**Hand-over after the visit to the rental firm**

They rent spraying equipment to contract finishers and want a six-axis electric painting robot arm on its own pedestal. Panels and housings stand ahead of it in a booth. Crews change often and treat the units roughly, so anything likely to be damaged must be cheap and quick to renew. We would build 200 a year.

What they need:

- Reach 2007 mm from the waist axis to the wrist centre. Payload 6 kg, its centre of mass up to 100 mm beyond the tool flange and 100 mm off its axis.
- At least 130°/s on the three main axes and 200°/s on the wrist axes.
- While spraying, a 60° sweep of the waist. With the spray hoses off, for other work, at least 315°.
- The nozzle returns to a point within 0.5 mm.
- Crews will run the three main axes into their end stops at full speed. Only a cheap part may suffer.
- Solvent vapour is present during work, so the unit must be certifiable for that. It must be ready within 15 minutes of switching on.
- Paint at 2 bar and atomising air at 4 bar, one colour at a time. Paint must never get near the wiring.
- Arm and pedestal together under 500 kg, for their forklift.

What it must fit:

- Four M20 floor anchors on 765 × 570 mm, already in their booths.
- Tool flange to ISO 9409-1-40-4-M6.
- A control cabinet outside the booth, giving 200 V three-phase motor power, 24 V and 5 V. Compressed air is on site.

They will pay about €38,000 a unit without the cabinet. Processes and suppliers are open.

The designer's answer:

## What a stretched arm asks of each axis

I estimate 41 kg for the lower arm, 37 for the elbow with its motors, 14 for the forearm and 3 for the wrist. With 6 kg of payload, the level, stretched arm loads the shoulder with 9.81 × (41×0.39 + 37×0.78 + 14×1.4 + 3×1.9 + 6×2.0) ≈ 800 N m. Its inertia about the waist is about 118 kg m². Reaching 148°/s in 0.25 s takes 118 × 10.3 ≈ 1200 N m. About the shoulder it is 91 kg m², so lifting on the same ramp takes 800 + 91 × 10.3 ≈ 1740 N m.

| Axis | Needs, N m | Rated / peak, N m | Speed, °/s | Motor, rpm (limit) |
|---|---|---|---|---|
| Waist | 1200 accelerating | 890 / 2450 | 148 | 3626 (4000) |
| Shoulder | 800 holding, 1740 lifting | 1220 / 3600 | 148 | 2985 (3000) |
| Elbow | 200 holding | 600 / 1500 | 148 | 2985 (4000) |
| Roll | 15 | 72 / 215 | 222 | 2837 (5000) |
| Bend | 15 | 31 / 66 | 222 | 2960 (5000) |
| Twist | 6 | 22 / 50 | 360 | 3000 (5000) |

The shoulder holds its load without a balancer. The waist reducer's bearings take a moment of 2450 N m, and 4900 momentarily. I estimate 1800 on the ramp and 3200 in an emergency stop, both still to be tested.

## Where the motors go

| Choice | Taken | Rejected, and why |
|---|---|---|
| Elbow drive | Motor at the elbow | A parallel link saves 9.4 × 9.81 × 0.78 = 72 N m at the shoulder, which the shoulder can spare. It adds a second link and pivots in the overspray. |
| Wrist drives | Three motors behind the elbow, shafts through the forearm | Two 1.7 kg motors in the wrist add 35 N m at the elbow, and would need explosion protection beyond the roll joint. |
| Vapour | Flameproof motors on the main axes, ordinary wrist motors in a purged cover | Six flameproof motors cost more, and the wiring would still need protection. |
| Base | Sunk 200 mm into the pedestal | On top, it raises the shoulder by 200 mm and exposes the plugs. |

The links are 150 mm from waist to shoulder, 780 mm of lower arm, and a forearm 190 mm above the elbow and 1062 mm long: 150 + 780 + √(190² + 1062²) = 150 + 780 + 1079 = 2009 mm. The elbow stops at 75°, 5° short of straight, which leaves 150 + √(780² + 1079² + 2 × 780 × 1079 × cos 5°) = 2007 mm. A forearm of 1060 mm would reach only 2005.

## A waist with a hole through it

The harness must turn with the waist, so the reducer is hollow. The motor stands 105 mm behind the axis and drives it through 21:84 teeth; with the reducer's 36.75 that makes 147:1. A tube of 50 mm bore carries ten lines. Below it the cables hang in a 1 m loop in a spun well, so they twist by at most 175° and no plug is worked.

A fixed stop with 40 mm buffers would leave about ±155°, short of 315°. So the turret pushes a steel slide along a short track, and the slide meets a buffer at 177°. Peak torque puts 2450 / 0.153 = 16 kN on its tooth. At a 51 mm lever over 5100 mm³ that is about 160 MPa, modest for tempered 42CrMo4. A run-in at speed loads it harder; that sum is still to be done.

## Stops that crews will hit

At shoulder and elbow a polyurethane bush on a steel sleeve meets cast lugs 2° past the range. Shoulder peak torque plus arm weight gives (3600 + 800) / 0.165 = 27 kN, and about 180 MPa in the sleeve. A run-in at speed is worse for the aluminium socket: I estimate 130 MPa at the shoulder and 155 at the elbow, against a yield of 180. The spigots are therefore 82 and 52 mm long, in columns that join both faces of the arm.

## A thin forearm and a geared wrist

The forearm is a cast tube, 84 mm across at its root, with 5 mm walls. The elbow's 200 N m gives 9 MPa there, and the 1300 I estimate for an emergency stop 56, against a yield of 180.

A hollow 20 mm shaft drives bend, and an 8 mm rod inside it drives twist. Carried only at its ends, 909 mm apart, the bare hollow shaft would whirl near 3500 rpm, too close to its 2960. A bearing at the forearm's root cuts the span to 809 mm and raises that to about 4400.

Mitre gears and spur trains in the fork's cheeks lead to flat strain-wave reducers. Placing these last divides the trains' play. Bend's spur meshes have 0.84° of play; divided by 80, that is 0.05 mm at a nozzle 250 mm away. The mitre pair adds to it.

## How 200 a year are made

Sand casting suits this volume: patterns are affordable, dies for an arm this long are not. It asks for 1.5° of draft, 3 mm of machining stock and cores that can be held.

| Pieces | Material | Process |
|---|---|---|
| Pedestal plates, guard, caps, clamp and connector plates, cable bracket, stop keeper | S235 | thermal cutting; bending or welding where needed |
| Base | cast iron | sand cast, milled |
| Turret | ductile iron | sand cast, milled |
| Lower arm, elbow housing, motor cover, forearm, fork | A356 | sand cast, milled |
| Tilt housing, wrist covers, gun holder | 6061 | milled |
| Nose, wrist neck, wrist cap, gun post | 6061 | turned |
| Spur gears | 16MnCr5 | turned, hobbed, case-hardened, ground |
| Stop sleeves, cross shafts, idler pins | 42CrMo4 | turned |
| Stop slide | 42CrMo4 | milled |
| Cable tube, bearing sleeves, spacers, tool flange | C45 | turned |
| Well under the base | DC01 | spun |
| Flat gaskets | FKM | cut from sheet |
| Two long shafts | hardened shaft steel | sawn from ground stock, milled |
| Guide bushes between them | phosphor bronze | turned |
| Two encoder boards | FR4 | etched, placed |

The turret sits near the waist axis, where iron's weight costs little. The castings beyond the shoulder are aluminium. The robot's seat on the deck is faced and reamed after welding, because welding moves it.

Motors, reducers, bearings, seals, mitre gears, gun and connectors are bought. Waist and elbow share one motor type, and the three wrist axes another.

## Ways for wiring and paint

The harness crosses the shoulder in its own conduit, runs inside the sealed lower arm and hangs free across the elbow. Paint and air run outside, in their own sleeve, conduit and loom. Only the gun's earth wire goes with them.

Clean air flows through base, arm and motor cover. They hold an estimated 46 l. Twelve minutes at 20 l/min or more passes at least 240 l, five changes, before 200 V, brakes and 5 V come on.

The price of outside hoses is movement. They are cut for work between the pedestal's front and its right, and while they are coupled the controller limits the waist to 70° and each wrist axis to 45° either way.

## Assembly and repair

1. Weld, machine and paint the pedestal.
2. Build the waist upside down on the bench, so that its screws are driven from above. Turn it over and bolt it to the deck.
3. Add the shoulder drive, lower arm and elbow.
4. Build the shafts into the forearm, slide it into the elbow housing, then build the wrist.
5. Fit the wrist motors, cover, harness and hoses.

At shoulder and elbow, buffers are renewed singly; for those of the waist, the turret must still be lifted. The motor cover comes off without unplugging. Pin holes in both links of each joint let a crew reset its zero after a motor change.

## Check against the brief

The changes that this table calls for must be made before release; the model below still lacks them all.

| Target | Verdict |
|---|---|
| Reach 2007 mm | Met: the links add up to 2009, and the elbow's stop, 5° short of straight, takes 2: 2009 − 2 = 2007 |
| 6 kg at the stated offset | Torques met by calculation on every axis, on estimated masses. Bearing moments to be tested: in an emergency stop I estimate 1300 N m on the roll reducer, which allows 1372 |
| 130 and 200°/s | Met: 148, and 222 or more |
| 60° spraying, 315° free | Spraying missed: 70° wide, but all of it to the right of straight ahead, and the panels stand ahead. The hoses and the controller's limit must allow 35° either side; where the hoses then leave the pedestal has to be worked out. 350° free: met |
| 0.5 mm return | To be tested |
| Full-speed run-ins | To be tested; of the parts worked out, the elbow's socket has the least margin. The loads on the waist's slide and on the three reducers must be calculated first |
| Damaged parts cheap and quick to renew | To be tested at shoulder and elbow, whose buffers are only pushed on. Missed at the waist, whose buffers lie under the turret: the track must be changed so that they come out without lifting it. How its ends can open and still take a run-in has to be worked out. Gun and hoses come off at screws and couplings; a quick way to renew the exposed harness, whose motor cables run unbroken from the base, is still to be found |
| Vapour certification | Missed: the encoders' 3.6 V cells and the 24 V switch loop are live without purge, even in the ordinary wrist motors. Both circuits must be made intrinsically safe, and the whole unit then tested |
| Ready in 15 minutes | To be tested: flushing takes 12, once pressure and flow are up |
| Paint 2 bar, air 4 bar | Set at the regulators; pressure at the gun to be tested |
| Paint away from wiring | Missed: power and signal cables have their own conduit, but at the shoulder it passes a few centimetres from the paint hose, and the gun's earth wire runs beside that hose. The hose must cross the shoulder well clear of the conduit, on a route to be worked out over the whole range; a conductive paint hose must replace the earth wire, but only once tests show that it earths the gun through all its couplings |
| Under 500 kg | 410 kg estimated; to be weighed. The pedestal has no fork pockets yet; it needs them, or another safe way to be lifted |
| Anchors, tool flange, cabinet's voltages | Met: 22 mm holes on 765 × 570 mm; four M6 on a 40 mm circle round a 25 mm recess; motors for 200 V, brakes 24 V, encoders 5 V |
| €38,000 | Not costed. Sand castings, shared motor types and ordinary wrist motors serve it |

Weak spots:

- A booth laid out differently may need new hoses, which matters to a rental firm. We must ask them how far the booths differ.
- The wrist axes have no mechanical stops; the controller alone limits them.
- Moving one wrist axis turns those after it, so the controller must correct for that.
- The twist shaft's small keys carry about 140 MPa at the motor's peak; key steel C45 yields at over 300.

design.py (build123d, millimetres) builds the pieces and their assembly, and ends with product, the parts list, where each made piece names the folder of its shop programs. Its other words: bodies: what moves as one, the first standing still; joins: how the copies of a body hold; joints: a tree, each at 0 in the pose drawn; stops: copies that meet at the end of a range; couples: gears, screws, belts and cables; followers: pushed along until they touch; cables: drawn only; order: each copy with the way it comes from, and how far; show: about six seconds of the product at work; stands: false if it is held, hung or bolted down; mounted: what a wall, door or bench holds; pushed: stays until it is moved on; yearly: how many are made in a year; spec: the ratings, loads, sizes and flows of such a product; drives: what moves each axis; tools: tool points with their payload. Part 1 of 5:

FILE: design.py
"""Six-axis spray-painting robot on a box pedestal: reach 2007, payload 6 kg."""

import math
from bisect import bisect
from functools import cache
from itertools import accumulate
from typing import NamedTuple

from build123d import *


# ---------------------------------------------------------------- axes and pose
PED_H, PED_TURN = 560, 20  # the pedestal's height
SHOULDER_X, SHOULDER_Z = 150, 262  # J2 ahead of J1, and over the pedestal
ARM_L, ELBOW_RISE, FORE_L, FLANGE_L = 780, 190, 1062, 95  # the elbow stops 5 degrees short of straight, which costs 2 of the reach
LEAN, DROOP, BEND = 37.5, 13.3, 80  # lower arm back from upright, forearm and wrist down
WAIST_RANGE, SHOULDER_RANGE, ELBOW_RANGE = (-175, 175), (-95, 80), (-60, 75)  # from the home pose
ROLL_RANGE, BEND_RANGE, TWIST_RANGE = (-200, 200), (-130, 130), (-360, 360)
DECK_Z = 360  # the base stands on a deck inside the pedestal

SIDE, ALONG, OVER = Rot(90, 0, 0), Rot(0, 90, 0), Rot(0, 180, 0)
PED = Rot(0, 0, PED_TURN)
BASE = PED * Pos(0, 0, DECK_Z)
TURRET = Pos(0, 0, PED_H)
J2_SEAT = Pos(SHOULDER_X, 0, SHOULDER_Z) * SIDE  # in the turret; from here on z lies along the joint axes, toward the arm's side
SHOULDER = TURRET * J2_SEAT
ARM = SHOULDER * Rot(0, 0, 90 + LEAN)
ARM_TOP = Pos(ARM_L, 0, 0)
ELBOW = ARM * ARM_TOP * Rot(0, 0, -90 - LEAN - DROOP)
J3_SEAT = Pos(0, -ELBOW_RISE, 0)  # in the elbow housing
FORE = ELBOW * J3_SEAT.inverse()
ROLL = FORE * ALONG  # z along the forearm
WRIST = FORE * Pos(FORE_L, 0, 0)
TILT = WRIST * Rot(0, 0, -BEND)
TOOL = TILT * ALONG  # z along J6

# ---------------------------------------------------------------- threads, fits, holes
PITCH = {3: 0.5, 4: 0.7, 5: 0.8, 6: 1, 8: 1.25, 10: 1.5, 12: 1.75, 16: 2}
CLEARANCE = {3: 3.4, 4: 4.5, 5: 5.5, 6: 6.6, 8: 9, 10: 11, 12: 13.5, 16: 17.5, 20: 22}
HEAD = {3: 5.5, 4: 7, 5: 8.5, 6: 10, 8: 13, 10: 16, 12: 18, 16: 24}  # ISO 4762
COUNTERBORE = {3: 6, 4: 8, 5: 10, 6: 11, 8: 14}
SLIP, PRESS, LEAD = 0.04, 0.03, 0.5  # off a spigot, on a pressed pin, lead-in chamfer
JOURNAL, RING_SEAT = 0.01, 0.01  # on a bearing's shaft (k5), and off its seat (M7)
END_ROOM = 1  # before a floating bearing, whose outer ring slides in an H7 seat
PILOT_FIT = 0.02  # off the ground pilots of motors and reducers (h6)
MILLED_FIT = 0.08  # on a register too large for the boring head, unless it centres a motor on its reducer
STOCK, DRAFT = 3, 1.5  # on castings
EDGE_BREAK, BRUSHED = 0.5, 0.3  # off the cut edges of plates that a hand meets: by the chamfer mill, by the deburring brush
DIAMOND_OVER, DIAMOND_PLAY = 0.015, 0.02  # a clocking pin: on its pressed shank, off its relieved head
GASKET_T, GASKET_GAP = 1, 0.8
DOWN, UP = (0, 0, -1), (0, 0, 1)
FOOT, TOP = (Align.CENTER, Align.CENTER, Align.MIN), (Align.CENTER, Align.CENTER, Align.MAX)


class Holes(NamedTuple):
    """Equal holes that start at points and run along way. kind: drill, tap, ream, gauge (reamed to its floor), bore (a milled seat) or land (a faced pad)."""

    kind: str
    points: list
    way: tuple
    d: float
    depth: float
    through: bool = True
    pitch: float = 0
    seat: tuple = (0, 0)  # counterbore, across and deep

    def on(self, place):
        """The same holes, where their own frame lies at place."""
        turn = Location((0, 0, 0), place.orientation)
        return self._replace(points=[spot(place, p) for p in self.points], way=spot(turn, self.way))

    def places(self, sink=0):
        """Where a screw's head bears, or so much deeper."""
        way = Vector(self.way)
        return [Plane(Vector(p) + way * (self.seat[1] + sink), z_dir=-way).location for p in self.points]

    @property
    def drilled(self):
        """A blind thread or reamed hole is drilled deeper than it is finished."""
        return self.depth + (0 if self.through else {"tap": 3 * self.pitch, "ream": 1}.get(self.kind, 0))


def spot(place, p=(0, 0, 0)):
    return tuple(round(v, 10) for v in (place * Pos(*p)).position)


def polar(r, angle, z=0):
    return r * math.cos(math.radians(angle)), r * math.sin(math.radians(angle)), z


def circle(pcd, count, z, start=0):
    return [polar(pcd / 2, start + 360 * k / count, z) for k in range(count)]


def corners(w, h, z, x=0, y=0):
    return [(x + i * w / 2, y + j * h / 2, z) for i in (-1, 1) for j in (-1, 1)]


def level(points, z):
    return [(p[0], p[1], z) for p in points]


def clear(points, way, m, depth, sunk=0):
    return Holes("drill", points, way, CLEARANCE[m], depth, seat=(COUNTERBORE[m], sunk) if sunk else (0, 0))


def tapped(points, way, m, depth, through=False, pitch=0):
    return Holes("tap", points, way, m, depth, through, pitch or PITCH[m])


def reamed(points, way, d, depth, through=False):
    return Holes("ream", points, way, d, depth, through)


def greased(points, way, depth, through=True):
    """Ports for the grease plugs."""
    return tapped(points, way, 10, depth, through, 1)


def zero_hole(r, angle, z, depth=6, through=False):
    """A radial mastering hole. Each joint but the waist has one in both its links; at the home pose they lie side by side, and a two-pin gauge drops in."""
    return Holes("gauge", [polar(r, angle, z)], polar(-1, angle), 4, depth, through)


class Dowel(NamedTuple):
    """A diamond pin that clocks a flange: pressed into one piece, and a slip fit in the other, which its head points to. The head is relieved toward the axis, so only the pilot centres."""

    d: float
    length: float
    at: tuple
    head: tuple = UP

    @property
    def seat(self):
        return reamed([self.at], tuple(-c for c in self.head), self.d, self.length / 2)

    @property
    def hole(self):
        return reamed([self.at], self.head, self.d, self.length / 2 + 1)

    @property
    def place(self):
        return Plane(self.at, x_dir=Vector(UP).cross(Vector(self.at)), z_dir=self.head).location * Pos(0, 0, -self.length / 2)


def bore(z0, z1, d, x=0, y=0, close=False):
    """A round seat from its mouth at z0 to its floor at z1. close: H7, however large."""
    return Holes("bore", [(x, y, z0)], UP if z1 > z0 else DOWN, d + MILLED_FIT * (d > 100 and not close), abs(z1 - z0), False)


def land(points, way, d, stock=2 * STOCK):
    """Round pads that are faced down to points."""
    return Holes("land", [tuple(c - stock * w for c, w in zip(p, way)) for p in points], way, d, stock, False)


def cut_holes(*groups):
    """Cuts the holes from the piece that is being built."""
    for h in (g for g in groups if g.points):
        r, out = h.d / 2, 1 if h.through else 0
        rim = [(h.seat[0] / 2, 0), (h.seat[0] / 2, -h.seat[1]), (r, -h.seat[1])] if h.seat[0] else [(r, 0)]
        if h.kind == "bore":
            rim = [(r + LEAD, 0), (r, -LEAD)]
        core = r - (h.pitch / 2 if h.kind == "tap" else 0.1)
        floor = [(r, -h.depth - out)] + ([(core, -h.depth), (core, -h.drilled)] if h.drilled > h.depth else [])
        outline = [(0, 0), *rim, *floor, (0, floor[-1][1] - 0.3 * h.d * (h.kind == "drill" and not h.through))]
        tool = Solid.revolve(Face(Wire.make_polygon([(x, 0, z) for x, z in outline])), 360, Axis.Z)
        add([tool.moved(Plane(p, z_dir=-Vector(h.way)).location) for p in h.points], mode=Mode.SUBTRACT, clean=False)


def threads(*groups):
    """The tapped holes of a piece, as the product lists them."""
    return [{"male": False, "d": h.d, "pitch": h.pitch, "from": list(p), "to": [c + h.depth * w for c, w in zip(p, h.way)]} for h in groups for p in h.points]


def stud(d, length, pitch=0, z=0):
    return [{"male": True, "d": d, "pitch": pitch or PITCH[d], "from": [0, 0, z], "to": [0, 0, z - length]}]


# ---------------------------------------------------------------- sketches and sculpted bodies
def trace(points):
    """A closed outline (x, y, edge) as steps (start, end, arc radius, arc middle). edge: a chamfer, or a radius if negative."""
    ends = []
    for before, here, after in zip(points[-1:] + points[:-1], points, points[1:] + points[:1]):
        p, edge = Vector(*here[:2]), here[2] if len(here) > 2 else 0
        a, b = (Vector(*before[:2]) - p).normalized(), (Vector(*after[:2]) - p).normalized()
        half = math.radians(a.get_angle(b)) / 2
        leg = edge if edge >= 0 else -edge / math.tan(half)
        middle = p + (a + b).normalized() * edge * (1 - 1 / math.sin(half)) if edge < 0 else None
        ends.append((p + a * leg, p + b * leg, max(-edge, 0), middle))
    steps = [s for here, after in zip(ends, ends[1:] + ends[:1]) for s in (here, (here[1], after[0], 0, None))]
    return [s for s in steps if (s[1] - s[0]).length > 1e-6]


def outline(points, plane=Plane.XY):
    edges = [Edge.make_three_point_arc(a, middle, b) if r else Edge.make_line(a, b) for a, b, r, middle in trace(points)]
    return plane * Face(Wire(edges))


def half(profile):
    """The half section of a turned piece, from corners (diameter, z, edge)."""
    return outline([(d / 2, *rest) for d, *rest in profile], Plane.XZ)


def tube(d_in, d_out, z0, z1, edge=0):
    return [(d_in, z0, edge if d_in else 0), (d_out, z0, edge), (d_out, z1, edge), (d_in, z1, edge if d_in else 0)]


def oblong(x0, x1, y0, y1, r=0):
    return [(x0, y0, -r), (x1, y0, -r), (x1, y1, -r), (x0, y1, -r)]


def drafted(x0, x1, y0, y1, r, z0, z1):
    """A block with round corners that narrows by the draft from z0 to z1."""
    foot = outline(oblong(x0, x1, y0, y1, r)[::1 if z1 > z0 else -1], Plane.XY.offset(z0))
    return Solid.extrude_taper(foot if foot.normal_at().Z * (z1 - z0) > 0 else -foot, (0, 0, z1 - z0), DRAFT)


def roofed(x0, x1):
    """All that lies between two end faces, which lean in from z = 0 by the draft."""
    lean = 300 * math.tan(math.radians(DRAFT))
    return Solid.extrude(outline([(x0, 0), (x0 + lean, -300), (x1 - lean, -300), (x1, 0), (x1 - lean, 300), (x0 + lean, 300)], Plane.XZ.offset(-600)), (0, -1200, 0))


def peg(d, z0, z1, x=0, y=0):
    """A cast boss, d across at its root z0."""
    tip = d - 2 * abs(z1 - z0) * math.tan(math.radians(DRAFT))
    return Solid.revolve(half([(0, z0), (d, z0), (tip, z1), (0, z1)]), 360, Axis.Z).moved(Pos(x, y, 0))


def spun(profile, place=Pos()):
    return Solid.revolve(half(profile), 360, Axis.Z).moved(place)


def section(x, y0, y1, z0, z1, n, mid, slope=0):
    """The outline across X at x: y0 to y1 wide at height mid, z0 to z1 high. n: 2 an ellipse, 6 nearly square. Both halves lean in from mid by slope."""
    y, wide, edges = (y0 + y1) / 2, (y1 - y0) / 2, []
    for high in (z1 - mid, z0 - mid):
        lean = min(slope * abs(high), 0.6 * wide)
        turns = [k * math.pi / 400 for k in range(401)]
        rise = [abs(math.sin(t)) ** (2 / n) if 0 < k < 400 else 0 for k, t in enumerate(turns)]
        fine = [Vector(x, y + (wide - lean * r) * math.copysign(abs(math.cos(t)) ** (2 / n), math.cos(t)), mid + high * r) for t, r in zip(turns, rise)]
        run = [0, *accumulate((b - a).length for a, b in zip(fine, fine[1:]))]
        spots = [(bisect(run, s := run[-1] * k / 12) - 1, s) for k in range(1, 12)]
        points = [fine[0], *(fine[i] + (fine[i + 1] - fine[i]) * ((s - run[i]) / (run[i + 1] - run[i])) for i, s in spots), fine[-1]]
        ways = [Vector(0, -lean, way * high).normalized() * (run[-1] / 12) for way in (1, -1)]
        edges.append(Edge.make_spline(points, ways, parameters=list(range(13)), scale=False))
    return Wire(edges)


def rounded(row, depth):
    """Rows that close an end over depth, as a hub about z."""
    x, y0, y1, z0, z1, n, mid = row
    y, out = (y0 + y1) / 2, []
    for f in (0.12, 0.2, 0.3, 0.4, 0.5, 0.6, 0.7, 0.8, 0.87, 0.93, 0.97, 0.99, 1):
        fz = (1 - (1 - f * f) ** (n / 2)) ** (1 / n)
        out.append((x + depth * (1 - math.sqrt(1 - f * f)), y + (y0 - y) * f, y + (y1 - y) * f, mid + (z0 - mid) * fz, mid + (z1 - mid) * fz, n, mid))
    return out


def even(rows):
    """Rows at even steps, on curves that pass through the given ones and never overshoot them."""
    steps = [math.hypot(b[0] - a[0], max(abs(v - u) for u, v in zip(a[1:5], b[1:5]))) for a, b in zip(rows, rows[1:])]
    rates = [[(v - u) / h for u, v in zip(a, b)] for a, b, h in zip(rows, rows[1:], steps)]
    slopes = [rates[0], *([2 * p * q / (p + q) if p * q > 0 else 0 for p, q in zip(a, b)] for a, b in zip(rates, rates[1:])), rates[-1]]
    out, count = [], min(max(round(sum(steps) / 15), 20), 48)
    for i in range(count):
        s, k = i * sum(steps) / (count - 1), 0
        while k < len(steps) - 1 and s > steps[k]:
            s, k = s - steps[k], k + 1
        t, h = s / steps[k], steps[k]
        out.append([(1 + 2 * t) * (1 - t) ** 2 * a + t * (1 - t) ** 2 * h * p + t * t * (3 - 2 * t) * b + t * t * (t - 1) * h * q for a, b, p, q in zip(rows[k], rows[k + 1], slopes[k], slopes[k + 1])])
    return out


def body(rows, wall=0, start=None, end=None, draft=DRAFT):
    """A smooth solid along X through rows (x, y0, y1, z0, z1, n, mid). start, end: the radius of a hub that closes that end. With wall: the room inside."""
    if wall:
        near = lambda k: (rows[max(k - 1, 0)], rows[min(k + 1, len(rows) - 1)])
        slope = lambda k, i: (near(k)[1][i] - near(k)[0][i]) / (near(k)[1][0] - near(k)[0][0])
        rows = [(r[0], *(r[i] + wall * math.hypot(1, slope(k, i)) * (1 if i % 2 else -1) for i in range(1, 5)), *r[5:]) for k, r in enumerate(rows)]
    for way, hub in ((1, start), (-1, end)):
        first, rest = (rows[0], rows[1:]) if way > 0 else (rows[-1], rows[-2::-1])
        first = (first[0] + way * (wall if hub else -bool(wall)), *first[1:])
        rows = ((rounded(first, way * (hub - wall)) if hub else [first]) + rest)[::way]
    rows = even(rows)
    pairs = [(rows[max(k - 1, 0)], rows[min(k + 1, len(rows) - 1)]) for k in range(len(rows))]
    steep = [min(math.hypot(1, max(abs(b[1] - a[1]), abs(b[2] - a[2])) / (b[0] - a[0])), 4) for a, b in pairs]
    return Solid.make_loft([section(*r, math.tan(math.radians(draft)) * s) for r, s in zip(rows, steep)])


def slab(axis, a, b, size=2400):
    """All that lies between a and b along an axis."""
    sizes = [abs(b - a) if k == axis else size for k in "xyz"]
    return Solid.make_box(*sizes, Plane([min(a, b) if k == axis else -size / 2 for k in "xyz"]))


# ---------------------------------------------------------------- gears
class Gear(NamedTuple):
    module: float
    teeth: int
    z0: float = 0
    z1: float = 0

    @property
    def tip(self):
        return self.module * (self.teeth + 2)


BACKLASH, PRESSURE_ANGLE = 0.06, 20  # backlash in modules


def half_tooth(r, module, teeth):
    """The angle from the middle of an involute tooth to its flank, at radius r."""
    involute = lambda a: math.tan(a) - a
    base = module * teeth / 2 * math.cos(math.radians(PRESSURE_ANGLE))
    return (math.pi / 2 - BACKLASH) / teeth + involute(math.radians(PRESSURE_ANGLE)) - involute(math.acos(min(base / r, 1)))


def tooth_gaps(gear):
    """The sketch that the hob takes from the blank; a tooth stands on +x."""
    m, z = gear.module, gear.teeth
    root, tip, step = m * (z / 2 - 1.25), gear.tip / 2 + 0.1, 360 / z
    foot = max(root, m * z / 2 * math.cos(math.radians(PRESSURE_ANGLE)))
    at = lambda r, k, side: Vector(*polar(r, k * step + side * math.degrees(half_tooth(r, m, z)), gear.z0))
    edges = []
    for k in range(z):
        for side in (-1, 1):
            edges.append(Edge.make_three_point_arc(*(at(r, k, side) for r in (foot, (2 * foot + tip) / 3, tip))))
            edges += [Edge.make_line(at(root, k, side), at(foot, k, side))] if foot > root else []
        edges += [Edge.make_line(at(tip, k, -1), at(tip, k, 1)), Edge.make_line(at(root, k, 1), at(root, k + 1, -1))]
    return Face(Wire.make_circle(tip + 1, Plane.XY.offset(gear.z0)), [Wire(edges)])


def mesh(turn, driver, driven, line):
    """The turn of a gear that lies along line from its driver, so that their teeth pass."""
    return line + 180 + (180 - (turn - line) * driver.teeth) / driven.teeth


def centres(a, b):
    return a.module * (a.teeth + b.teeth) / 2


def keyway(width, to, z0, z1):
    """A keyway on +y of a bore."""
    with Locations((0, to / 2, (z0 + z1) / 2)):
        Box(width, to, abs(z1 - z0), mode=Mode.SUBTRACT)


class Key(NamedTuple):
    """A parallel key, DIN 6885 A, on +y of a shaft."""

    width: float
    length: float
    floor: float

    def at(self, z):
        return Plane((0, self.floor, z), x_dir=(0, 0, 1), z_dir=(0, 1, 0))

    def sketch(self, z):
        return outline(oblong(-self.length / 2, self.length / 2, -self.width / 2, self.width / 2, self.width / 2), self.at(z))

    @property
    def way(self):
        """The floor of the hub's keyway."""
        return self.floor + self.width + 0.3


# ---------------------------------------------------------------- pedestal
PED_BACK, PED_FRONT, PED_W = -440, 265, 510
PED_L, PED_MID = PED_FRONT - PED_BACK, (PED_FRONT + PED_BACK) / 2
WALL_T, LID_T, LID_HOLE, LID_SEAM = 6, 4, 290, 0.5  # the lid's two plates close round the mounted robot, and meet under the turret
FLOOR_T, FLOOR_RIM, FLOOR_OPENING = 20, 60, (560, 370)
DECK_T, DECK_BACK, DECK_HOLE = 30, -240, 330
DECK_SEAT, DECK_FIELD, DECK_FIELD_R = 27, 204, 10  # in the welded pedestal the robot's seat is faced flat to 0.1, reamed and tapped
DECK_UNDER = DECK_Z - DECK_SEAT
DECK_DRAINS = clear(corners(400, 456, DECK_T, -20), DOWN, 8, DECK_T)  # beside the seat
DECK_LEG, DECK_LEG_T, DECK_LEG_SNIPE, DECK_LEG_XS = 60, 10, 12, (-160, 215)  # four legs set the deck's height, and carry it on the floor plate
GUSSET, GUSSET_T, LID_SCREW_IN = 70, 10, 22
DOOR, DOOR_T, DOOR_LAP = (320, 220), 2, 24
DOORS = [Pos(30, 180), Pos(-300, 365) * Rot(0, 0, 90)]  # in the far wall: to the room under the deck, and to the plugs behind the base
CABLE_ENTRY = (-340, 100, 110)  # x, z, diameter in the far wall; both plugs pass it
DECK_COVER_D, DECK_COVER_T = 318, 2  # closes the purged base from below, and hangs through the hole of the deck
WELL_D, WELL_DEPTH, WELL_R, WELL_LIP_R = 270, 260, 60, 4  # the cover is spun to a well, in which the harness hangs its twisting loop
WALL_TOP, INSIDE_W = PED_H - LID_T, PED_W - 2 * WALL_T
NEAR_WALL = Pos(0, WALL_T - PED_W / 2, 0) * SIDE  # x along the wall, y up, z outward
FAR_WALL = Pos(0, PED_W / 2, 0) * SIDE
GUSSETS = [Pos(x, y * INSIDE_W / 2, WALL_TOP - GUSSET_T) * Rot(0, 0, a) for x, y, a in ((PED_BACK + WALL_T, -1, 0), (PED_FRONT - WALL_T, -1, 90), (PED_FRONT - WALL_T, 1, 180), (PED_BACK + WALL_T, 1, 270))]
REGULATOR, VALVE, GROMMET = (-398, 385), (-382, 528), (-93, 350, 24)  # on the near wall
DECK_LEGS = [Pos(x, s * INSIDE_W / 2, 0) * Rot(0, 0, -s * 90) * SIDE * Pos(0, 0, -DECK_LEG_T / 2) for s in (1, -1) for x in DECK_LEG_XS]
ANCHORS = clear(corners(PED_L + FLOOR_RIM, PED_W + FLOOR_RIM, FLOOR_T, PED_MID), DOWN, 20, FLOOR_T)
GUSSET_THREAD = tapped([(LID_SCREW_IN, LID_SCREW_IN, GUSSET_T)], DOWN, 8, GUSSET_T, True)
LID_HOLES = clear(level([spot(g, GUSSET_THREAD.points[0]) for g in GUSSETS], LID_T), DOWN, 8, LID_T)
DOOR_SPOTS = [(i * (DOOR[0] + DOOR_LAP) / 2, j * (DOOR[1] + DOOR_LAP) / 2, 0) for i in (-1, 0, 1) for j in (-1, 1)]
DOOR_THREADS, DOOR_HOLES = tapped([spot(door, p) for door in DOORS for p in DOOR_SPOTS], UP, 5, WALL_T, True), clear(DOOR_SPOTS, UP, 5, DOOR_T)
DECK_COVER_THREADS = tapped(circle(DECK_COVER_D - 18, 12, 0, 15), UP, 5, 10)
DECK_COVER_HOLES, DECK_GASKET_HOLES = (clear(level(DECK_COVER_THREADS.points, t), DOWN, 5, t) for t in (DECK_COVER_T, GASKET_T))
UNIT_LUGS = clear([(44, s * 18, 4) for s in (-1, 1)], DOWN, 5, 4)
REGULATOR_AT, VALVE_AT = Pos(*REGULATOR, WALL_T), Pos(*VALVE, WALL_T)
INLET_D, INLET_L, VALVE_INLETS = 12, 22, [(-12, -15), (12, -15)]  # air and the solenoid's plug pass through the wall; paint stays outside it
UNIT_THREADS = tapped(level(UNIT_LUGS.on(REGULATOR_AT).points + UNIT_LUGS.on(VALVE_AT).points, WALL_T), DOWN, 5, WALL_T, True)

# ---------------------------------------------------------------- base
FOOT_W, FOOT_T, FOOT_PAD, FOOT_BOLTS = 388, 24, 30, 350  # the bolts stand clear of the turret's disc, for a driver from above
BASE_H, BASE_WALL, BASE_DS, BASE_TOP_T, BASE_RECESS = 180, 12, (304, 240), 33, 5
BOX_X, BOX_W, BOX_H = -222, 226, 162  # the connector box at its rear
WINDOW, PLATE, PLATE_T = (190, 100), (218, 132), 5
PLATE_AT = Plane((BOX_X, 0, 86), x_dir=(0, -1, 0), z_dir=(-1, 0, 0)).location
PLATE_SPOTS = [(i * (PLATE[0] / 2 - 8), j * (PLATE[1] / 2 - 8), 0) for i in (-1, 0, 1) for j in (-1, 1)]
SOCKET_W, SOCKET_LEVERS, SOCKET_LS, SOCKET_XS = 43, 56, (93, 113), (12, 72)  # bulkhead housings: size 10B for signals and 16B for power, so neither plug fits the other
SOCKET_CUTS, SOCKET_SCREWS = ([(w, length - less) for length in SOCKET_LS] for w, less in ((35, 27), (32, 10)))
BOARD, BOARD_T, BOARD_R, BOARD_SCREWS, BOARD_LIFT = (84, 58), 1.6, 3, (74, 48), 10
BOARD_TRUNK, BOARD_PLUGS, PLUG_H = (-14, -21), [(x, 21) for x in (-24, -8, 8, 24)], 6  # to the controller, and to the encoders
BOARD_POST_STUD = PLATE_T
BOARD_HOLES = Holes("drill", corners(*BOARD_SCREWS, BOARD_T), DOWN, 3.2, BOARD_T)
CELL_AT = (-16, -5)  # the plus pin of the AA holder, Keystone 2460
CELL_FIXINGS = Holes("drill", [(2.75, 6, BOARD_T), (49.25, -6, BOARD_T)], DOWN, 2.6, BOARD_T).on(Pos(CELL_AT))
BASE_BOARD = Pos(-48, 0, 0) * OVER * Rot(0, 0, 90)  # on the inside of the connector plate
# The waist has a trailing stop: the turret's rib pushes a slide along a track, and at 177 degrees either way the slide meets a buffer.
SLIDE_X, SLIDE_L, SLIDE_FREE, SLIDE_PLAY, SLIDE_CRUSH = -170, 76, 17, 0.3, 28
TOOTH, TOOTH_TOP, TOOTH_FILLET, STOP_RIB = (34, 30), 72, 6.5, 20
WAIST_BUFFER = (13.5, 32, 40)  # ISO 10069-1
TRACK_W, TRACK_L, TRACK_H, TRACK_R = 48, SLIDE_L + 2 * (SLIDE_FREE + WAIST_BUFFER[2]), 33, 7.5
TRACK_AT, TRACK, TRACK_BLOCK = Pos(SLIDE_X, 0, BASE_H), oblong(-TRACK_W / 2, TRACK_W / 2, -TRACK_L / 2, TRACK_L / 2, TRACK_R), (-220, -100, -112, 112)
TOOTH_WAY = (TOOTH[0] + 1, TOOTH[1] + 2 * (SLIDE_FREE + SLIDE_CRUSH + TOOTH_FILLET))
KEEPER, KEEPER_T = (92, 216), 10
KEEPER_HOLES = clear(corners(70, 44, KEEPER_T) + corners(70, 168, KEEPER_T), DOWN, 8, KEEPER_T)
KEEPER_THREADS = tapped(level(KEEPER_HOLES.points, 0), DOWN, 8, 18).on(TRACK_AT)
FOOT_HOLES = clear(corners(FOOT_BOLTS, FOOT_BOLTS, FOOT_PAD), DOWN, 16, FOOT_PAD)
FOOT_LANDS = land(FOOT_HOLES.points, DOWN, 38)
FOOT_DOWELS = reamed([(0, s * 178, FOOT_T) for s in (-1, 1)], DOWN, 12, FOOT_T, True)
DECK_THREADS = tapped(level(FOOT_HOLES.points, DECK_SEAT), DOWN, 16, DECK_SEAT, True)
FOOT_DOWEL = (FOOT_DOWELS.d, 30)  # one dowel is round; the other is relieved, and only clocks the foot
DECK_DOWELS = reamed(level(FOOT_DOWELS.points, DECK_SEAT), DOWN, FOOT_DOWEL[0], FOOT_DOWEL[1] / 2)
PLATE_THREADS = tapped(PLATE_SPOTS, DOWN, 5, 12).on(PLATE_AT)
PLATE_HOLES, PLATE_GASKET_HOLES = clear(level(PLATE_SPOTS, PLATE_T), DOWN, 5, PLATE_T), clear(level(PLATE_SPOTS, GASKET_T), DOWN, 5, GASKET_T)
SOCKET_HOLES = [clear(corners(*pitch, 4), DOWN, 4, 4) for pitch in SOCKET_SCREWS]
SOCKET_THREADS = tapped([p for x, pitch in zip(SOCKET_XS, SOCKET_SCREWS) for p in corners(*pitch, PLATE_T, x)], DOWN, 4, PLATE_T, True)
PLATE_POSTS = tapped(corners(*BOARD_SCREWS, 0), DOWN, 3, PLATE_T, True).on(BASE_BOARD)
PURGE_PORT = tapped([(-188, BOX_W / 2, 110)], (0, -1, 0), 12, BASE_WALL, True, 1.5)
SWITCH_PORT = tapped([(-188, -BOX_W / 2, z) for z in (110, 56)], (0, 1, 0), 12, BASE_WALL, True, 1.5)  # the pressure switch, and the relief valve
PORT_LANDS = [land(h.points, h.way, 24) for h in (PURGE_PORT, SWITCH_PORT)]

# ---------------------------------------------------------------- servo motors, with brake and encoder


class Motor(NamedTuple):
    frame: float
    flange_t: float
    pilot: tuple
    pcd: float
    screw: int
    shaft: tuple
    key: Key
    stator_l: float
    brake_l: float
    encoder_l: float
    plug: tuple  # across and high

    @property
    def holes(self):
        return clear(circle(self.pcd, 4, -self.flange_t, 45), UP, self.screw, self.flange_t)

    def threads(self, depth):
        return tapped(circle(self.pcd, 4, 0, 45), UP, self.screw, depth)

    @property
    def plugs(self):
        """The mouths of the power and the encoder plug."""
        x = self.frame / 2 + self.plug[1]
        return (x, 0, self.plug[0] - self.stator_l), (x - self.frame / 10, 0, -self.stator_l - self.brake_l - self.encoder_l / 2)


MAIN_MOTOR = Motor(130, 13, (110, 5), 145, 8, (22, 55), Key(6, 36, 7.5), 160, 42, 36, (28, 26))  # 1.5 kW, waist and elbow
SHOULDER_MOTOR = MAIN_MOTOR._replace(stator_l=205)  # 2.5 kW
WRIST_MOTOR = Motor(60, 7, (50, 3), 70, 4, (14, 30), Key(5, 18, 4), 82, 30, 24, (14, 11))  # 400 W

# ---------------------------------------------------------------- reducers


class Reducer(NamedTuple):
    """z = 0 is the flange's seat on its housing, +z points to the output."""

    ratio: float
    flange: tuple  # across, thick
    pilot: tuple  # across, long
    front: tuple  # across, to z
    output: tuple  # across, to z
    case_ring: tuple  # pitch circle, count, thread
    output_ring: tuple
    pin: tuple  # the output's dowel: across, long, from the axis
    pin_head: tuple = UP  # DOWN: it is pressed into the link, and slides into the output

    @property
    def dowel(self):
        return Dowel(*self.pin[:2], polar(self.pin[2], 180 / self.output_ring[1], self.output[1]), self.pin_head)

    def case_spots(self, z):
        return circle(*self.case_ring[:2], z, 180 / self.case_ring[1])

    def output_spots(self, z):
        return circle(*self.output_ring[:2], z)

    @property
    def holes(self):
        return clear(self.case_spots(self.flange[1]), DOWN, self.case_ring[2], self.flange[1])

    def seat_threads(self, depth, through=False):
        return tapped(self.case_spots(0), DOWN, self.case_ring[2], depth, through)

    @property
    def output_threads(self):
        return tapped(self.output_spots(self.output[1]), DOWN, self.output_ring[2], 2.25 * self.output_ring[2])

    def output_holes(self, grip):
        return clear(self.output_spots(self.output[1] + grip), DOWN, self.output_ring[2], grip)


LINK_DOWEL, NECK_DOWEL, WRIST_DOWEL = (6, 14), (4, 10), (3, 8)
# Tilting moments, stretched out with the payload, on a ramp of 0.25 s and in an emergency stop: waist 1800 and 3200 N m, roll 430 and 1300 N m.
WAIST_REDUCER = Reducer(36.75, (250, 22), (208, 28), (208, 42), (176, 59), (230, 12, 10), (150, 9, 12), (*LINK_DOWEL, 75))
SHOULDER_REDUCER = Reducer(121, (238, 25), (202, 50), (200, 38), (180, 53), (222, 12, 10), (150, 9, 12), (*LINK_DOWEL, 75))
ELBOW_REDUCER = Reducer(121, (183, 18), (156, 30), (154, 28), (133, 42), (170, 12, 6), (106, 9, 10), (*LINK_DOWEL, 53))
ROLL_REDUCER = Reducer(27, (146, 14), (110, 12), (110, 30), (92, 50), (134, 8, 6), (76, 6, 8), (*LINK_DOWEL, 38))  # its screws pass through the carrier's posts; the joint opens at 1900 N m
BEND_REDUCER = Reducer(80, (77, 6), (56, 2), (62, 18), (46, 23), (70, 6, 3), (28, 8, 4), (*WRIST_DOWEL, 19), DOWN)  # nothing is pressed into a flat reducer: its cross roller would take the force
TWIST_REDUCER = BEND_REDUCER._replace(ratio=50, output_ring=(37, 8, 3), pin=(*WRIST_DOWEL, 11))
FLEXSPLINE, WAVE_GENERATOR = (50.8, 11), (49, 7)  # of size 20: across, to z
O_CORD, O_GROOVE, O_AT = 2.5, (3.4, 2), 5  # cord; groove wide and deep; behind the flange
O_Z = -O_AT - O_GROOVE[0] / 2

# ---------------------------------------------------------------- waist drive
WAIST_SEAT = DECK_Z + BASE_H - BASE_RECESS - PED_H + WAIST_REDUCER.output[1]
WAIST_AT = Pos(0, 0, WAIST_SEAT) * OVER  # its reducer in the turret
WAIST_HUB, WAIST_HUB_TOP = (84, 60), 80  # the input hub's outside and bore
WAIST_WHEEL, WAIST_PINION = Gear(2, 84, 77, 95), Gear(2, 21, 76, 96)
WAIST_MOTOR_X, DOME_TOP = -centres(WAIST_WHEEL, WAIST_PINION), 130
WAIST_MOTOR_AT = Pos(WAIST_MOTOR_X, 0, DOME_TOP) * OVER
WAIST_PINION_TURN = mesh(0, WAIST_WHEEL, WAIST_PINION, 180)
WAIST_WEB = WAIST_HUB_TOP + 8
WAIST_WHEEL_BLANK = [(WAIST_HUB[0], WAIST_WHEEL.z0, LEAD), (WAIST_WHEEL.tip, WAIST_WHEEL.z0, LEAD), (WAIST_WHEEL.tip, WAIST_WHEEL.z1, LEAD), (146, WAIST_WHEEL.z1, LEAD), (146, WAIST_WEB, -2), (WAIST_HUB[1], WAIST_WEB, LEAD), (WAIST_HUB[1], WAIST_HUB_TOP, LEAD), (WAIST_HUB[0], WAIST_HUB_TOP)]
WAIST_WHEEL_HOLES = clear(circle(72, 6, WAIST_WEB), DOWN, 5, WAIST_WEB - WAIST_HUB_TOP)
WAIST_HUB_THREADS = tapped(level(WAIST_WHEEL_HOLES.points, WAIST_HUB_TOP), DOWN, 5, 12).on(WAIST_AT.inverse())
WAIST_PINION_HUB = (36, DOME_TOP - 9)
TUBE_D, TUBE_BORE, TUBE_FLANGE, TUBE_TOP = 56, 50, (84, 6), 130  # the cable tube
BASE_UNDER = BASE_H - BASE_TOP_T
TUBE_MOUTH = DECK_Z + BASE_UNDER - TUBE_FLANGE[1]
TUBE_L = PED_H + TUBE_TOP - DECK_Z - BASE_UNDER
CABLE_TUBE = [(TUBE_BORE, -TUBE_FLANGE[1], -2), (TUBE_FLANGE[0], -TUBE_FLANGE[1], LEAD), (TUBE_FLANGE[0], 0, LEAD), (TUBE_D - SLIP, 0), (TUBE_D - SLIP, TUBE_L, 1.5), (TUBE_BORE, TUBE_L, -2)]
TUBE_HOLES = clear(circle(71, 3, -TUBE_FLANGE[1]), UP, 5, TUBE_FLANGE[1])
TUBE_THREADS = tapped(level(TUBE_HOLES.points, BASE_UNDER), UP, 5, 12)
BASE_EARTH = tapped([polar(54, 200, BASE_UNDER)], UP, 5, 12)
BASE_CARRIER_HOLES = WAIST_REDUCER.output_holes(BASE_TOP_T - BASE_RECESS).on(Pos(0, 0, PED_H - DECK_Z) * WAIST_AT)
BASE_SEATS = dict(under=land([(0, 0, BASE_UNDER)], UP, 176), top=land([(0, 0, BASE_H)], DOWN, 250), recess=bore(BASE_H, BASE_H - BASE_RECESS, WAIST_REDUCER.output[0]), tube=bore(BASE_UNDER, BASE_H, TUBE_D))
BASE_DOWEL = WAIST_REDUCER.dowel.hole.on(Pos(0, 0, PED_H - DECK_Z) * WAIST_AT)
DRAIN_X, DRAIN_YS, DRAIN_Z = 12, (34, 100), 162  # grease goes in at the turret's crown, down through the reducer, and out by the base
DRAIN_PORT = greased([(DRAIN_X, DRAIN_YS[1], DRAIN_Z)], (0, -1, 0), 10, False)
DRAIN_LAND = land(DRAIN_PORT.points, DRAIN_PORT.way, 18, 32)
DRAIN_WAY = Holes("drill", DRAIN_PORT.points, DRAIN_PORT.way, 9, DRAIN_YS[1] - DRAIN_YS[0], False)
DRAIN_WELL = Holes("drill", [(DRAIN_X, DRAIN_YS[0], BASE_H - BASE_RECESS)], DOWN, 8, BASE_H - BASE_RECESS - DRAIN_Z, False)
WAIST_ZERO = [polar(140, 142)]  # at the home pose a mastering pin drops through the turret's disc into the base
BASE_ZERO = reamed(level(WAIST_ZERO, BASE_H), DOWN, 6, 10)
WAIST_SEAL = (TUBE_D, 70, 8)
CORES = dict(  # each cable's place in the tube and in the harness clamps, and its diameter
    waist=(-9, 10, 14), shoulder=(9.5, 11.5, 17), elbow=(-8.5, -6.5, 14), power=(8.5, -6.5, 14), waist_encoder=(-2, 21, 6), shoulder_encoder=(20, 1, 6), elbow_encoder=(-19, 2, 6),
    signal=(5.5, -19.5, 8), purge=(-5.5, -19.5, 8), earth=(-18, -13.5, 4))
# The harness is gripped behind the connector plate, and gripped and sealed over the tube. Between the two clamps its loose cables hang 1 m long: 175 degrees a metre at the ends of the waist's range.
GRIP_L, GRIP_FOOT, GRIP_SPAN = 22, 4, 84
GRIP_HOLES = clear([(0, s * GRIP_SPAN / 2, GRIP_FOOT) for s in (-1, 1)], DOWN, 5, GRIP_FOOT)
GRIP_POST_L, GRIP_POST_STUD = 100, 8  # the lower clamp stands on two posts between the sockets
GRIP_POSTS_AT = Pos(sum(SOCKET_XS) / 2, 0, 0) * OVER * Rot(0, 0, 180)
PLATE_GRIP_POSTS = tapped(level(GRIP_HOLES.points, 0), DOWN, 5, PLATE_T, True).on(GRIP_POSTS_AT)

# ---------------------------------------------------------------- turret
DISC_D, DISC_Z0, DISC_Z1, TURRET_WALL = 450, 22, 72, 10
DOME_D, DOME_CROWN, DOME_ROOM, RING_D, MOTOR_PAD = 230, 125, (202, 106), 262, 134  # gear case of the waist
BARREL_D, BARREL_NEAR, BARREL_FAR = 274, 72, -112  # shoulder barrel
SHOULDER_SEAT, MOTOR_SEAT, MOTOR_WALL = 35, -52, 16  # along J2; the elbow's motor sits alike
SHOULDER_AT, MAIN_MOTOR_AT = Pos(0, 0, SHOULDER_SEAT), Pos(0, 0, MOTOR_SEAT)
MOTOR_FACE = oblong(-66, 66, -66, 66, 10.5)  # what is faced for its flange
MOTOR_BORE, MOTOR_CORE = bore(MOTOR_SEAT, MOTOR_SEAT + MOTOR_WALL, MAIN_MOTOR.pilot[0], close=True)._replace(through=True), 60  # cut in one set-up with the reducer's bore: the motor stands within 0.02 of its axis
LEG = [(60, -208, -40, -104, 62, 5, 0), (110, -212, -45, -104, 62, 5, 0), (170, -238, -45, -106, 64, 5, 0), (235, -268, -40, -106, 64, 5, 0)]  # up, back, toward the arm
LEG_POCKET = [(20, DOME_CROWN - 2), (104, DOME_CROWN - 2, -5), (104, 140), (20, 240)]  # lightens the wedge between dome and barrel
LEG_AT = Plane((0, 0, 0), x_dir=(0, 0, 1), z_dir=(0, -1, 0)).location
# Shoulder and elbow stops: a spigoted sleeve with a buffer meets a cast lug 2 degrees past each end of the range.
# The shoulder's peak torque and the arm's weight put 27 kN and 175 MPa on the sleeve, which yields at 115 kN; a run-in at full speed crushes the buffer with about 80 kN, and the elbow's with 37.
# Each spigot sits deep in a column that joins both faces of the arm. Without help from its screw, a run-in presses the socket with 130 MPa at the shoulder and 155 at the elbow; the casting yields at 180.
STOP_D, STOP_FOOT_T, STOP_HEAD, STOP_THREAD_L = 32, 6, (19, 13), 28
BUFFER_D, BUFFER_BORE, BUFFER_L, OVERTRAVEL = 52, 31, 40, 2  # the buffer is stretched 3 % onto its sleeve
STOP_L = STOP_FOOT_T + BUFFER_L
SHOULDER_STOP_R, SHOULDER_LUG = 165, (170, 32)  # the lugs' reach and thickness
GUARD_T, GUARD_Y, GUARD_BACK, GUARD_FRONT, GUARD_TOP, GUARD_R = 6, 124, -262, -30, 378, 70
GUARD_KNEE, GUARD_SHIN, GUARD_HEEL, GUARD_WING, GUARD_FOOT = 235, 110, -148, -40, 42  # the lower edge at both ends of the rolled corner, where the foot begins, how far the rear wall comes forward
GUARD_SPOTS = [(x, GUARD_Y + GUARD_FOOT - 12, DISC_Z1) for x in (-126, -54)]
GUARD_HOLES, GUARD_THREADS = clear(level(GUARD_SPOTS, DISC_Z1 + GUARD_T), DOWN, 8, GUARD_T), tapped(GUARD_SPOTS, DOWN, 8, TURRET_WALL, True)

# ---------------------------------------------------------------- conduit, hose loom and their clamps
CONDUIT_D, LOOM_D, HOSES_D = 40, 24, 20
CLIP_D, CLIP_W, CLIP_T, CLIP_EAR = 46, 36, 3, 32
MANIFOLD_L, MANIFOLD_SLANT, HOSE_TAIL_L = 50, 20, 26  # paint and air are coupled on the turret's rim, and enter at 45 degrees from below
MANIFOLD_SIDE = [(MANIFOLD_SLANT - CLIP_D / 2, 0), (CLIP_D / 2, 0), (CLIP_D / 2, CLIP_D, -6), (-CLIP_D / 2, CLIP_D, -6), (-CLIP_D / 2, MANIFOLD_SLANT)]
MANIFOLD_PORTS = tapped([(s * MANIFOLD_L / 4, (MANIFOLD_SLANT - CLIP_D) / 2, MANIFOLD_SLANT / 2) for s in (-1, 1)], (0, *polar(1, 45)[:2]), 12, 10, False, 1.5)
CLIP_HOLE = clear([(0, CLIP_EAR, CLIP_T)], DOWN, 6, CLIP_T)
FITTING_DS, FITTING_BORE, FITTING_L, FITTING_T = (46, 52), 34, 44, 6
FITTING_BARRELS = [Pos(1, -14, 64) * Rot(0, 0, 30) * Rot(-80, 0, 0), Pos(0, 0, 60) * Rot(0, 125, 0)]  # on the turret it points back and out, between the motor and the arm's sweep; and on the nose
FITTING_HOLES = clear([(x, 33, FITTING_T) for x in (-9, 9)], DOWN, 6, FITTING_T)
TURRET_CLIP = Pos(30, -222, DISC_Z1)
TURRET_FITTING = Pos(-48, -88, DOME_CROWN) * Rot(0, 0, -90)
# The harness enters and leaves the lower arm by two sealed 45 degree elbows, each with a rubber insert that grips its cables singly.
PORTAL_D, PORTAL_SPIGOT, PORTAL_T, PORTAL_SPAN, PORTAL_R, PORTAL_BEND, PORTAL_L = 42, 10, 5, 66, 55, 45, 22
PORTAL_HOLES = clear([(0, s * PORTAL_SPAN / 2, PORTAL_T) for s in (-1, 1)], DOWN, 5, PORTAL_T)
PORTAL_INSERTS = [OVER * Rot(0, 0, 90), Rot(0, 0, 90)]  # z points the way that the harness goes
TRUNK_Y = -8  # the cables that go on to the arm keep their places in the clamp, about this middle
TRUNK_CORES = {name: (CORES[name][0], CORES[name][1] - TRUNK_Y, CORES[name][2]) for name in ("elbow", "power", "signal", "purge")} | dict(elbow_encoder=(-4, 13, 6), earth=(4, 13, 4))


def portal_turn(angle):
    """Along an elbow's bend."""
    return Pos(-PORTAL_R, 0, PORTAL_T) * Rot(0, -angle, 0) * Pos(PORTAL_R, 0, 0)


def under(holes, place, m, depth, through=False):
    """The threads that take the screws of a part whose foot stands at place."""
    return tapped(level(holes.points, 0), DOWN, m, depth, through).on(place)


TURRET_TOP = dict(motor=MAIN_MOTOR.threads(16).on(WAIST_MOTOR_AT), guard=GUARD_THREADS, clip=under(CLIP_HOLE, TURRET_CLIP, 6, TURRET_WALL, True), fitting=under(FITTING_HOLES, TURRET_FITTING, 6, 12), grip=under(GRIP_HOLES, Pos(0, 0, DOME_CROWN), 5, 10), earth=tapped([(-29, -40, DOME_CROWN)], DOWN, 5, 10), grease=greased([(-10, 72, DOME_CROWN)], DOWN, DOME_CROWN - DOME_ROOM[1]))
TURRET_SEATS = dict(
    ring=land([(0, 0, WAIST_SEAT)], UP, RING_D + 8), pilot=bore(WAIST_SEAT, WAIST_SEAT + 30, WAIST_REDUCER.pilot[0]),
    motor=bore(DOME_TOP, DOME_TOP - 7, MAIN_MOTOR.pilot[0], WAIST_MOTOR_X), seal=bore(DOME_ROOM[1], DOME_ROOM[1] + WAIST_SEAL[2], WAIST_SEAL[1]),
    flange=land([(0, 0, SHOULDER_SEAT)], DOWN, SHOULDER_REDUCER.flange[0] + 4).on(J2_SEAT), case=bore(SHOULDER_SEAT, 0, SHOULDER_REDUCER.pilot[0], close=True).on(J2_SEAT),
    spigot=MOTOR_BORE.on(J2_SEAT))
TURRET_RINGS = dict(waist=WAIST_REDUCER.seat_threads(21).on(WAIST_AT), shoulder=SHOULDER_REDUCER.seat_threads(23).on(J2_SEAT * SHOULDER_AT), motor=MAIN_MOTOR.threads(MOTOR_WALL)._replace(through=True).on(J2_SEAT * MAIN_MOTOR_AT), grease=greased(circle(176, 2, MOTOR_SEAT - STOCK, 90), UP, MOTOR_WALL + STOCK).on(J2_SEAT))
SHOULDER_ZERO = 45  # behind the upright arm
TURRET_ZEROS = [reamed(level(WAIST_ZERO, DISC_Z1), DOWN, BASE_ZERO.d, TURRET_WALL, True), zero_hole(BARREL_D / 2 - 1, 90 + SHOULDER_ZERO, 58).on(J2_SEAT)]

# ---------------------------------------------------------------- lower arm
ARM_IN, ARM_OUT, ARM_WALL, ARM_CROWN = 104, 205, 8, 4  # its flat faces along J2
ARM_MID, HUB_R, TOP_R = (ARM_IN + ARM_OUT) / 2, 140, 103
ARM_EDGES = [(-HUB_R, -HUB_R, HUB_R), (15, -140, 139), (90, -131, 114), (170, -110, 90), (250, -97, 87), (400, -92, 85), (570, -93, 77), (690, -91, 91), (765, -102, 102), (ARM_L + TOP_R, -TOP_R, TOP_R)]  # along, front, rear
ARM_ROWS = [(*e, ARM_IN - ARM_CROWN, ARM_OUT + ARM_CROWN, 5, ARM_MID) for e in ARM_EDGES]
HUB_D, HUB_FACE = 262, 76  # the hub that reaches in to the shoulder reducer
SHOULDER_GRIP, ELBOW_GRIP, ELBOW_SEAT = 24, 22, 70
ELBOW_AT = Pos(0, 0, ELBOW_SEAT)
SHOULDER_OUT, ELBOW_OUT = SHOULDER_SEAT + SHOULDER_REDUCER.output[1], ELBOW_SEAT + ELBOW_REDUCER.output[1]
CAP_T, SHOULDER_CAP, ELBOW_CAP = 3, (204, 180, 192, 6), (152, 128, 140, 4)  # cap, window, pitch circle, screws
ELBOW_STOP_R, ELBOW_STOP_OFF, ELBOW_LUG = 132, 28, (140, 24)
CLAMP_PLATE, CLAMP_T, CLAMP_LIP, CLAMP_BEND = (136, 100), 2, 24, 40
LOWER_PLATE, UPPER_PLATE = Pos(122, -37, ARM_OUT) * Rot(0, 0, 12), Pos(596, -12, ARM_OUT)
CLAMP_HOLES = clear([(-14, -38, CLAMP_T), (56, -30, CLAMP_T)], DOWN, 5, CLAMP_T)
ARM_CLIPS = [Pos(212, -18, ARM_OUT) * Rot(0, 0, 192), Pos(545, -28, ARM_OUT + CLAMP_T) * Rot(0, 0, 15), Pos(640, 30, ARM_OUT + CLAMP_T) * Rot(0, 0, 205)]
PORTALS = [Pos(126, -44, ARM_OUT + CLAMP_T) * Rot(0, 0, 22), Pos(440, -15, ARM_IN) * Rot(0, 0, -25) * OVER]  # in through the lower clamp plate
PORTAL_FACES = [PORTALS[0] * Pos(0, 0, -CLAMP_T), PORTALS[1]]
ARM_WAYS = [bore(0, -ARM_WALL, PORTAL_D)._replace(through=True).on(face) for face in PORTAL_FACES]
PORTAL_THREADS = [under(PORTAL_HOLES, face, 5, ARM_WALL, True) for face in PORTAL_FACES]
GUN_EARTH = tapped([(205, 30, ARM_OUT)], DOWN, 5, ARM_WALL, True)
ARM_EARTH = tapped([(40, -20, SHOULDER_OUT + SHOULDER_GRIP)], DOWN, 5, 10)
OUTPUT_WASHERS = dict(shoulder=(13, 20, 2), elbow=(10.5, 18, 1.6))  # ISO 7092, hardened: they keep the heads from sinking into the casting

class Stop(NamedTuple):
    """The sleeve of a stop, and what holds it in the lower arm."""

    pad: tuple
    spigot: tuple  # across, long
    foot: float
    boss: float
    column: tuple  # across: at the arm's inner face, at the socket's floor, and from there to the outer face

    @property
    def sleeve(self):
        (d, length), (head, sunk) = self.spigot, STOP_HEAD
        return [(CLEARANCE[12], -length, LEAD), (d - SLIP, -length, 1), (d - SLIP, 0), (self.foot, 0, LEAD), (self.foot, STOP_FOOT_T, 1), (STOP_D, STOP_FOOT_T, -2), (STOP_D, STOP_L, 1),
                (head, STOP_L, LEAD), (head, STOP_L - sunk), (CLEARANCE[12], STOP_L - sunk)]

    @property
    def seat(self):
        return bore(0, self.spigot[1] + 1, self.spigot[0]).on(Pos(self.pad))

    @property
    def pillar(self):
        root, waist, neck = self.column
        floor = self.pad[2] + self.seat.depth
        return spun([(0, ARM_IN), (root, ARM_IN), (waist, floor, -6), (neck, floor + 12, -8), (neck, ARM_OUT), (0, ARM_OUT)], Pos(*self.pad[:2], 0))

    @property
    def rough(self):
        """The socket as it is cast."""
        d, mouth = self.spigot[0] - 2 * STOCK, self.pad[2] - STOCK - 1
        return peg(d, mouth, mouth + 1.9 * d, *self.pad[:2])

    @property
    def face(self):
        return land([self.pad], UP, self.boss + 3)

    @property
    def thread(self):
        return tapped([(0, 0, self.seat.depth)], UP, 12, STOP_THREAD_L).on(Pos(self.pad))


def cap_holes(cap):
    return clear(circle(cap[2], cap[3], CAP_T, 180 / cap[3]), DOWN, 5, CAP_T)


SHOULDER_CAP_AT, ELBOW_CAP_AT = Pos(0, 0, ARM_OUT - CAP_T), Pos(ARM_L, 0, ARM_OUT - CAP_T)
ARM_BOLTS = dict(shoulder=SHOULDER_REDUCER.output_holes(SHOULDER_GRIP).on(SHOULDER_AT), elbow=ELBOW_REDUCER.output_holes(ELBOW_GRIP).on(ARM_TOP * ELBOW_AT))
STOP_KINDS = [Stop((SHOULDER_STOP_R, 0, HUB_FACE), (45, 82), 56, 84, (84, 68, 48)), Stop(spot(ARM_TOP, polar(ELBOW_STOP_R, 180 + ELBOW_STOP_OFF, ARM_IN - 1)), (32, 52), 50, 55, (64, 52, 36))]
ARM_DOWELS = [SHOULDER_REDUCER.dowel.hole.on(SHOULDER_AT), ELBOW_REDUCER.dowel.hole.on(ARM_TOP * ELBOW_AT)]
ARM_ZEROS = [zero_hole(HUB_D / 2 - 1, SHOULDER_ZERO, 90), zero_hole(TOP_R, -90, 140).on(ARM_TOP)]  # both are blind, for the arm is under pressure
ARM_SEATS = dict(
    hub=land([(0, 0, HUB_FACE)], UP, HUB_D + 6), pilot=bore(HUB_FACE, SHOULDER_OUT, SHOULDER_REDUCER.output[0]),
    top=land([(ARM_L, 0, ARM_IN - 1)], UP, 176), top_pilot=bore(ARM_IN - 1, ELBOW_OUT, ELBOW_REDUCER.output[0], ARM_L),
    cap=bore(ARM_OUT, ARM_OUT - CAP_T, SHOULDER_CAP[0] + 1), top_cap=bore(ARM_OUT, ARM_OUT - CAP_T, ELBOW_CAP[0] + 1, ARM_L),
    heads=land(ARM_BOLTS["shoulder"].points + ARM_EARTH.points, DOWN, 24), top_heads=land(ARM_BOLTS["elbow"].points, DOWN, 20))
ARM_THREADS = dict(
    cap=under(cap_holes(SHOULDER_CAP), SHOULDER_CAP_AT, 5, 10), top_cap=under(cap_holes(ELBOW_CAP), ELBOW_CAP_AT, 5, 10),
    plates=tapped(level([spot(p, s) for p in (LOWER_PLATE, UPPER_PLATE) for s in CLAMP_HOLES.points], ARM_OUT), DOWN, 5, ARM_WALL, True),
    clips=tapped(level([spot(c, CLIP_HOLE.points[0]) for c in ARM_CLIPS], ARM_OUT), DOWN, 6, ARM_WALL, True))

# ---------------------------------------------------------------- elbow housing and motor cover
HOUSING_BACK, HOUSING_FRONT, HOUSING_WALL, RIM_T = -108, 35, 7, 18
HOUSING_ROWS = [(-100, -218, 80, -88, 88, 6, 0), (-55, -212, 82, -88, 88, 6, 0), (-10, -176, 82, -86, 86, 4.5, 0), (42, -116, 79, -80, 80, 2.5, 0)]
ELBOW_BARREL_D, ELBOW_NEAR, ELBOW_FAR = 208, 92, -89
LIFT_BOSS, LIFT_AT = (38, 18), Plane((-24, 94, 0), x_dir=(1, 0, 0), z_dir=(0, 1, 0)).location  # on the housing's top, for a lifting eye
WRIST_MOTOR_X, GEAR_WALL, GEAR_FLOOR = -70, 12, -88
COVER_X, COVER_BACK, COVER_WALL, COVER_EDGE = HOUSING_BACK - GASKET_GAP, -245, 5, 22
COVER_RIM, COVER_END = (-226, 97, 92, 48), (-211, 93, 87)  # bottom, top, half width; corner radius
COVER_EAR, COVER_GROOVE = 14, 8  # each screw lies in a groove of this radius, on an ear
COVER_SEAT = (14, 2)  # the spot face for its head: across, deep
COVER_SPOTS = [(y, s * z, turn * s if turn == 90 else turn) for y, z, turn in ((81, 52, 0), (-65, 79, 90), (-210, 52, 180)) for s in (-1, 1)]  # up, across, the way its groove opens
COVER_HOLES = clear([(COVER_X - COVER_EAR, y, z) for y, z, _ in COVER_SPOTS], (1, 0, 0), 6, COVER_EAR)
COVER_LANDS = land(COVER_HOLES.points, COVER_HOLES.way, *COVER_SEAT)
GLAND_M, GLAND_Y, GLAND_ZS, VENT = 20, -176, (30, 0, -30), (-112, 24)
COVER_GLANDS = tapped([(COVER_BACK, GLAND_Y, z) for z in GLAND_ZS], (1, 0, 0), GLAND_M, COVER_WALL, True, 1.5)
COVER_VENT = tapped([(COVER_BACK, *VENT)], (1, 0, 0), 16, COVER_WALL, True, 1.5)
COVER_SWITCH = tapped([(COVER_BACK, -36, -50)], (1, 0, 0), 12, COVER_WALL, True, 1.5)  # its pressure switch stands inside
TUBE_CLIP, TUBE_CLIPS = (20, 12), [Pos(COVER_BACK + COVER_WALL, y, 0) * ALONG for y in (-30, 35)]  # foot, and the purge tube's height over it
JUNCTION, JUNCTION_AT = (26, 64, 22), Pos(HOUSING_BACK, -163, 62) * ALONG.inverse()  # the power terminals
JUNCTION_HOLES = clear([(0, y, JUNCTION[2]) for y in (-26, 26)], DOWN, 4, JUNCTION[2], 10)
BRACKET_PAD = Plane((-148, -225, -18), x_dir=polar(1, -5), z_dir=polar(1, -95)).location  # under the cover
BRACKET, BRACKET_T, BRACKET_FOOT, BRACKET_LUG = (76, 70), 4, 30, (18, 20)
BRACKET_SPOTS = [(x, 0, BRACKET_T) for x in (-22, 22)]
BRACKET_HOLES = clear(BRACKET_SPOTS, DOWN, 5, BRACKET_T)
BRACKET_THREADS = under(BRACKET_HOLES, BRACKET_PAD, 5, 12, True)
ELBOW_BOARD = Plane((HOUSING_BACK, -166, 0), x_dir=(0, 0, 1), z_dir=(-1, 0, 0)).location
ROLL_AT = Pos(0, 0, HOUSING_FRONT)

# ---------------------------------------------------------------- wrist drives behind the elbow
ROLL_WHEEL, ROLL_PINION = Gear(1.25, 71, -16, -6), Gear(1.25, 25, -17, -5)
BEND_WHEEL, BEND_PINION = Gear(1.25, 36, -34, -24), Gear(1.25, 36, -35, -23)  # at the axis's peak torque this pinion bends its motor's shaft with 2.7 of the 6 N m allowed
TWIST_WHEEL, TWIST_PINION = Gear(1.25, 30, -54, -44), Gear(1.25, 30, -55, -43)
PINION_HUB = (24, WRIST_MOTOR_X + 4)
PINION_BEARING, PINION_BEARING_Z, PINION_BOSS = (25, 37, 7), -28, (54, -20)  # 6805, in a boss of the gear case: it carries the roll pinion just behind its teeth
BIG_MITRE, SMALL_MITRE = Gear(1.5, 32, 8, 38), Gear(1, 26, 6, 21)  # face width, and back face from the apex
BEND_TURN, TWIST_TURN = 180 / BIG_MITRE.teeth, 180 / SMALL_MITRE.teeth


def drive(wheel, pinion, line, turn, plugs):
    """A wrist motor's seat, and its rotor's place, along the forearm."""
    seat = Pos(*polar(centres(wheel, pinion), line, WRIST_MOTOR_X))
    return seat * Rot(0, 0, plugs), seat * Rot(0, 0, mesh(turn, wheel, pinion, line))


DRIVES = dict(roll=drive(ROLL_WHEEL, ROLL_PINION, -90, 0, -90), bend=drive(BEND_WHEEL, BEND_PINION, 20, BEND_TURN, 90), twist=drive(TWIST_WHEEL, TWIST_PINION, 155, TWIST_TURN, 90))
ROLL_DRIVE = Pos(0, -centres(ROLL_WHEEL, ROLL_PINION), 0) * ALONG
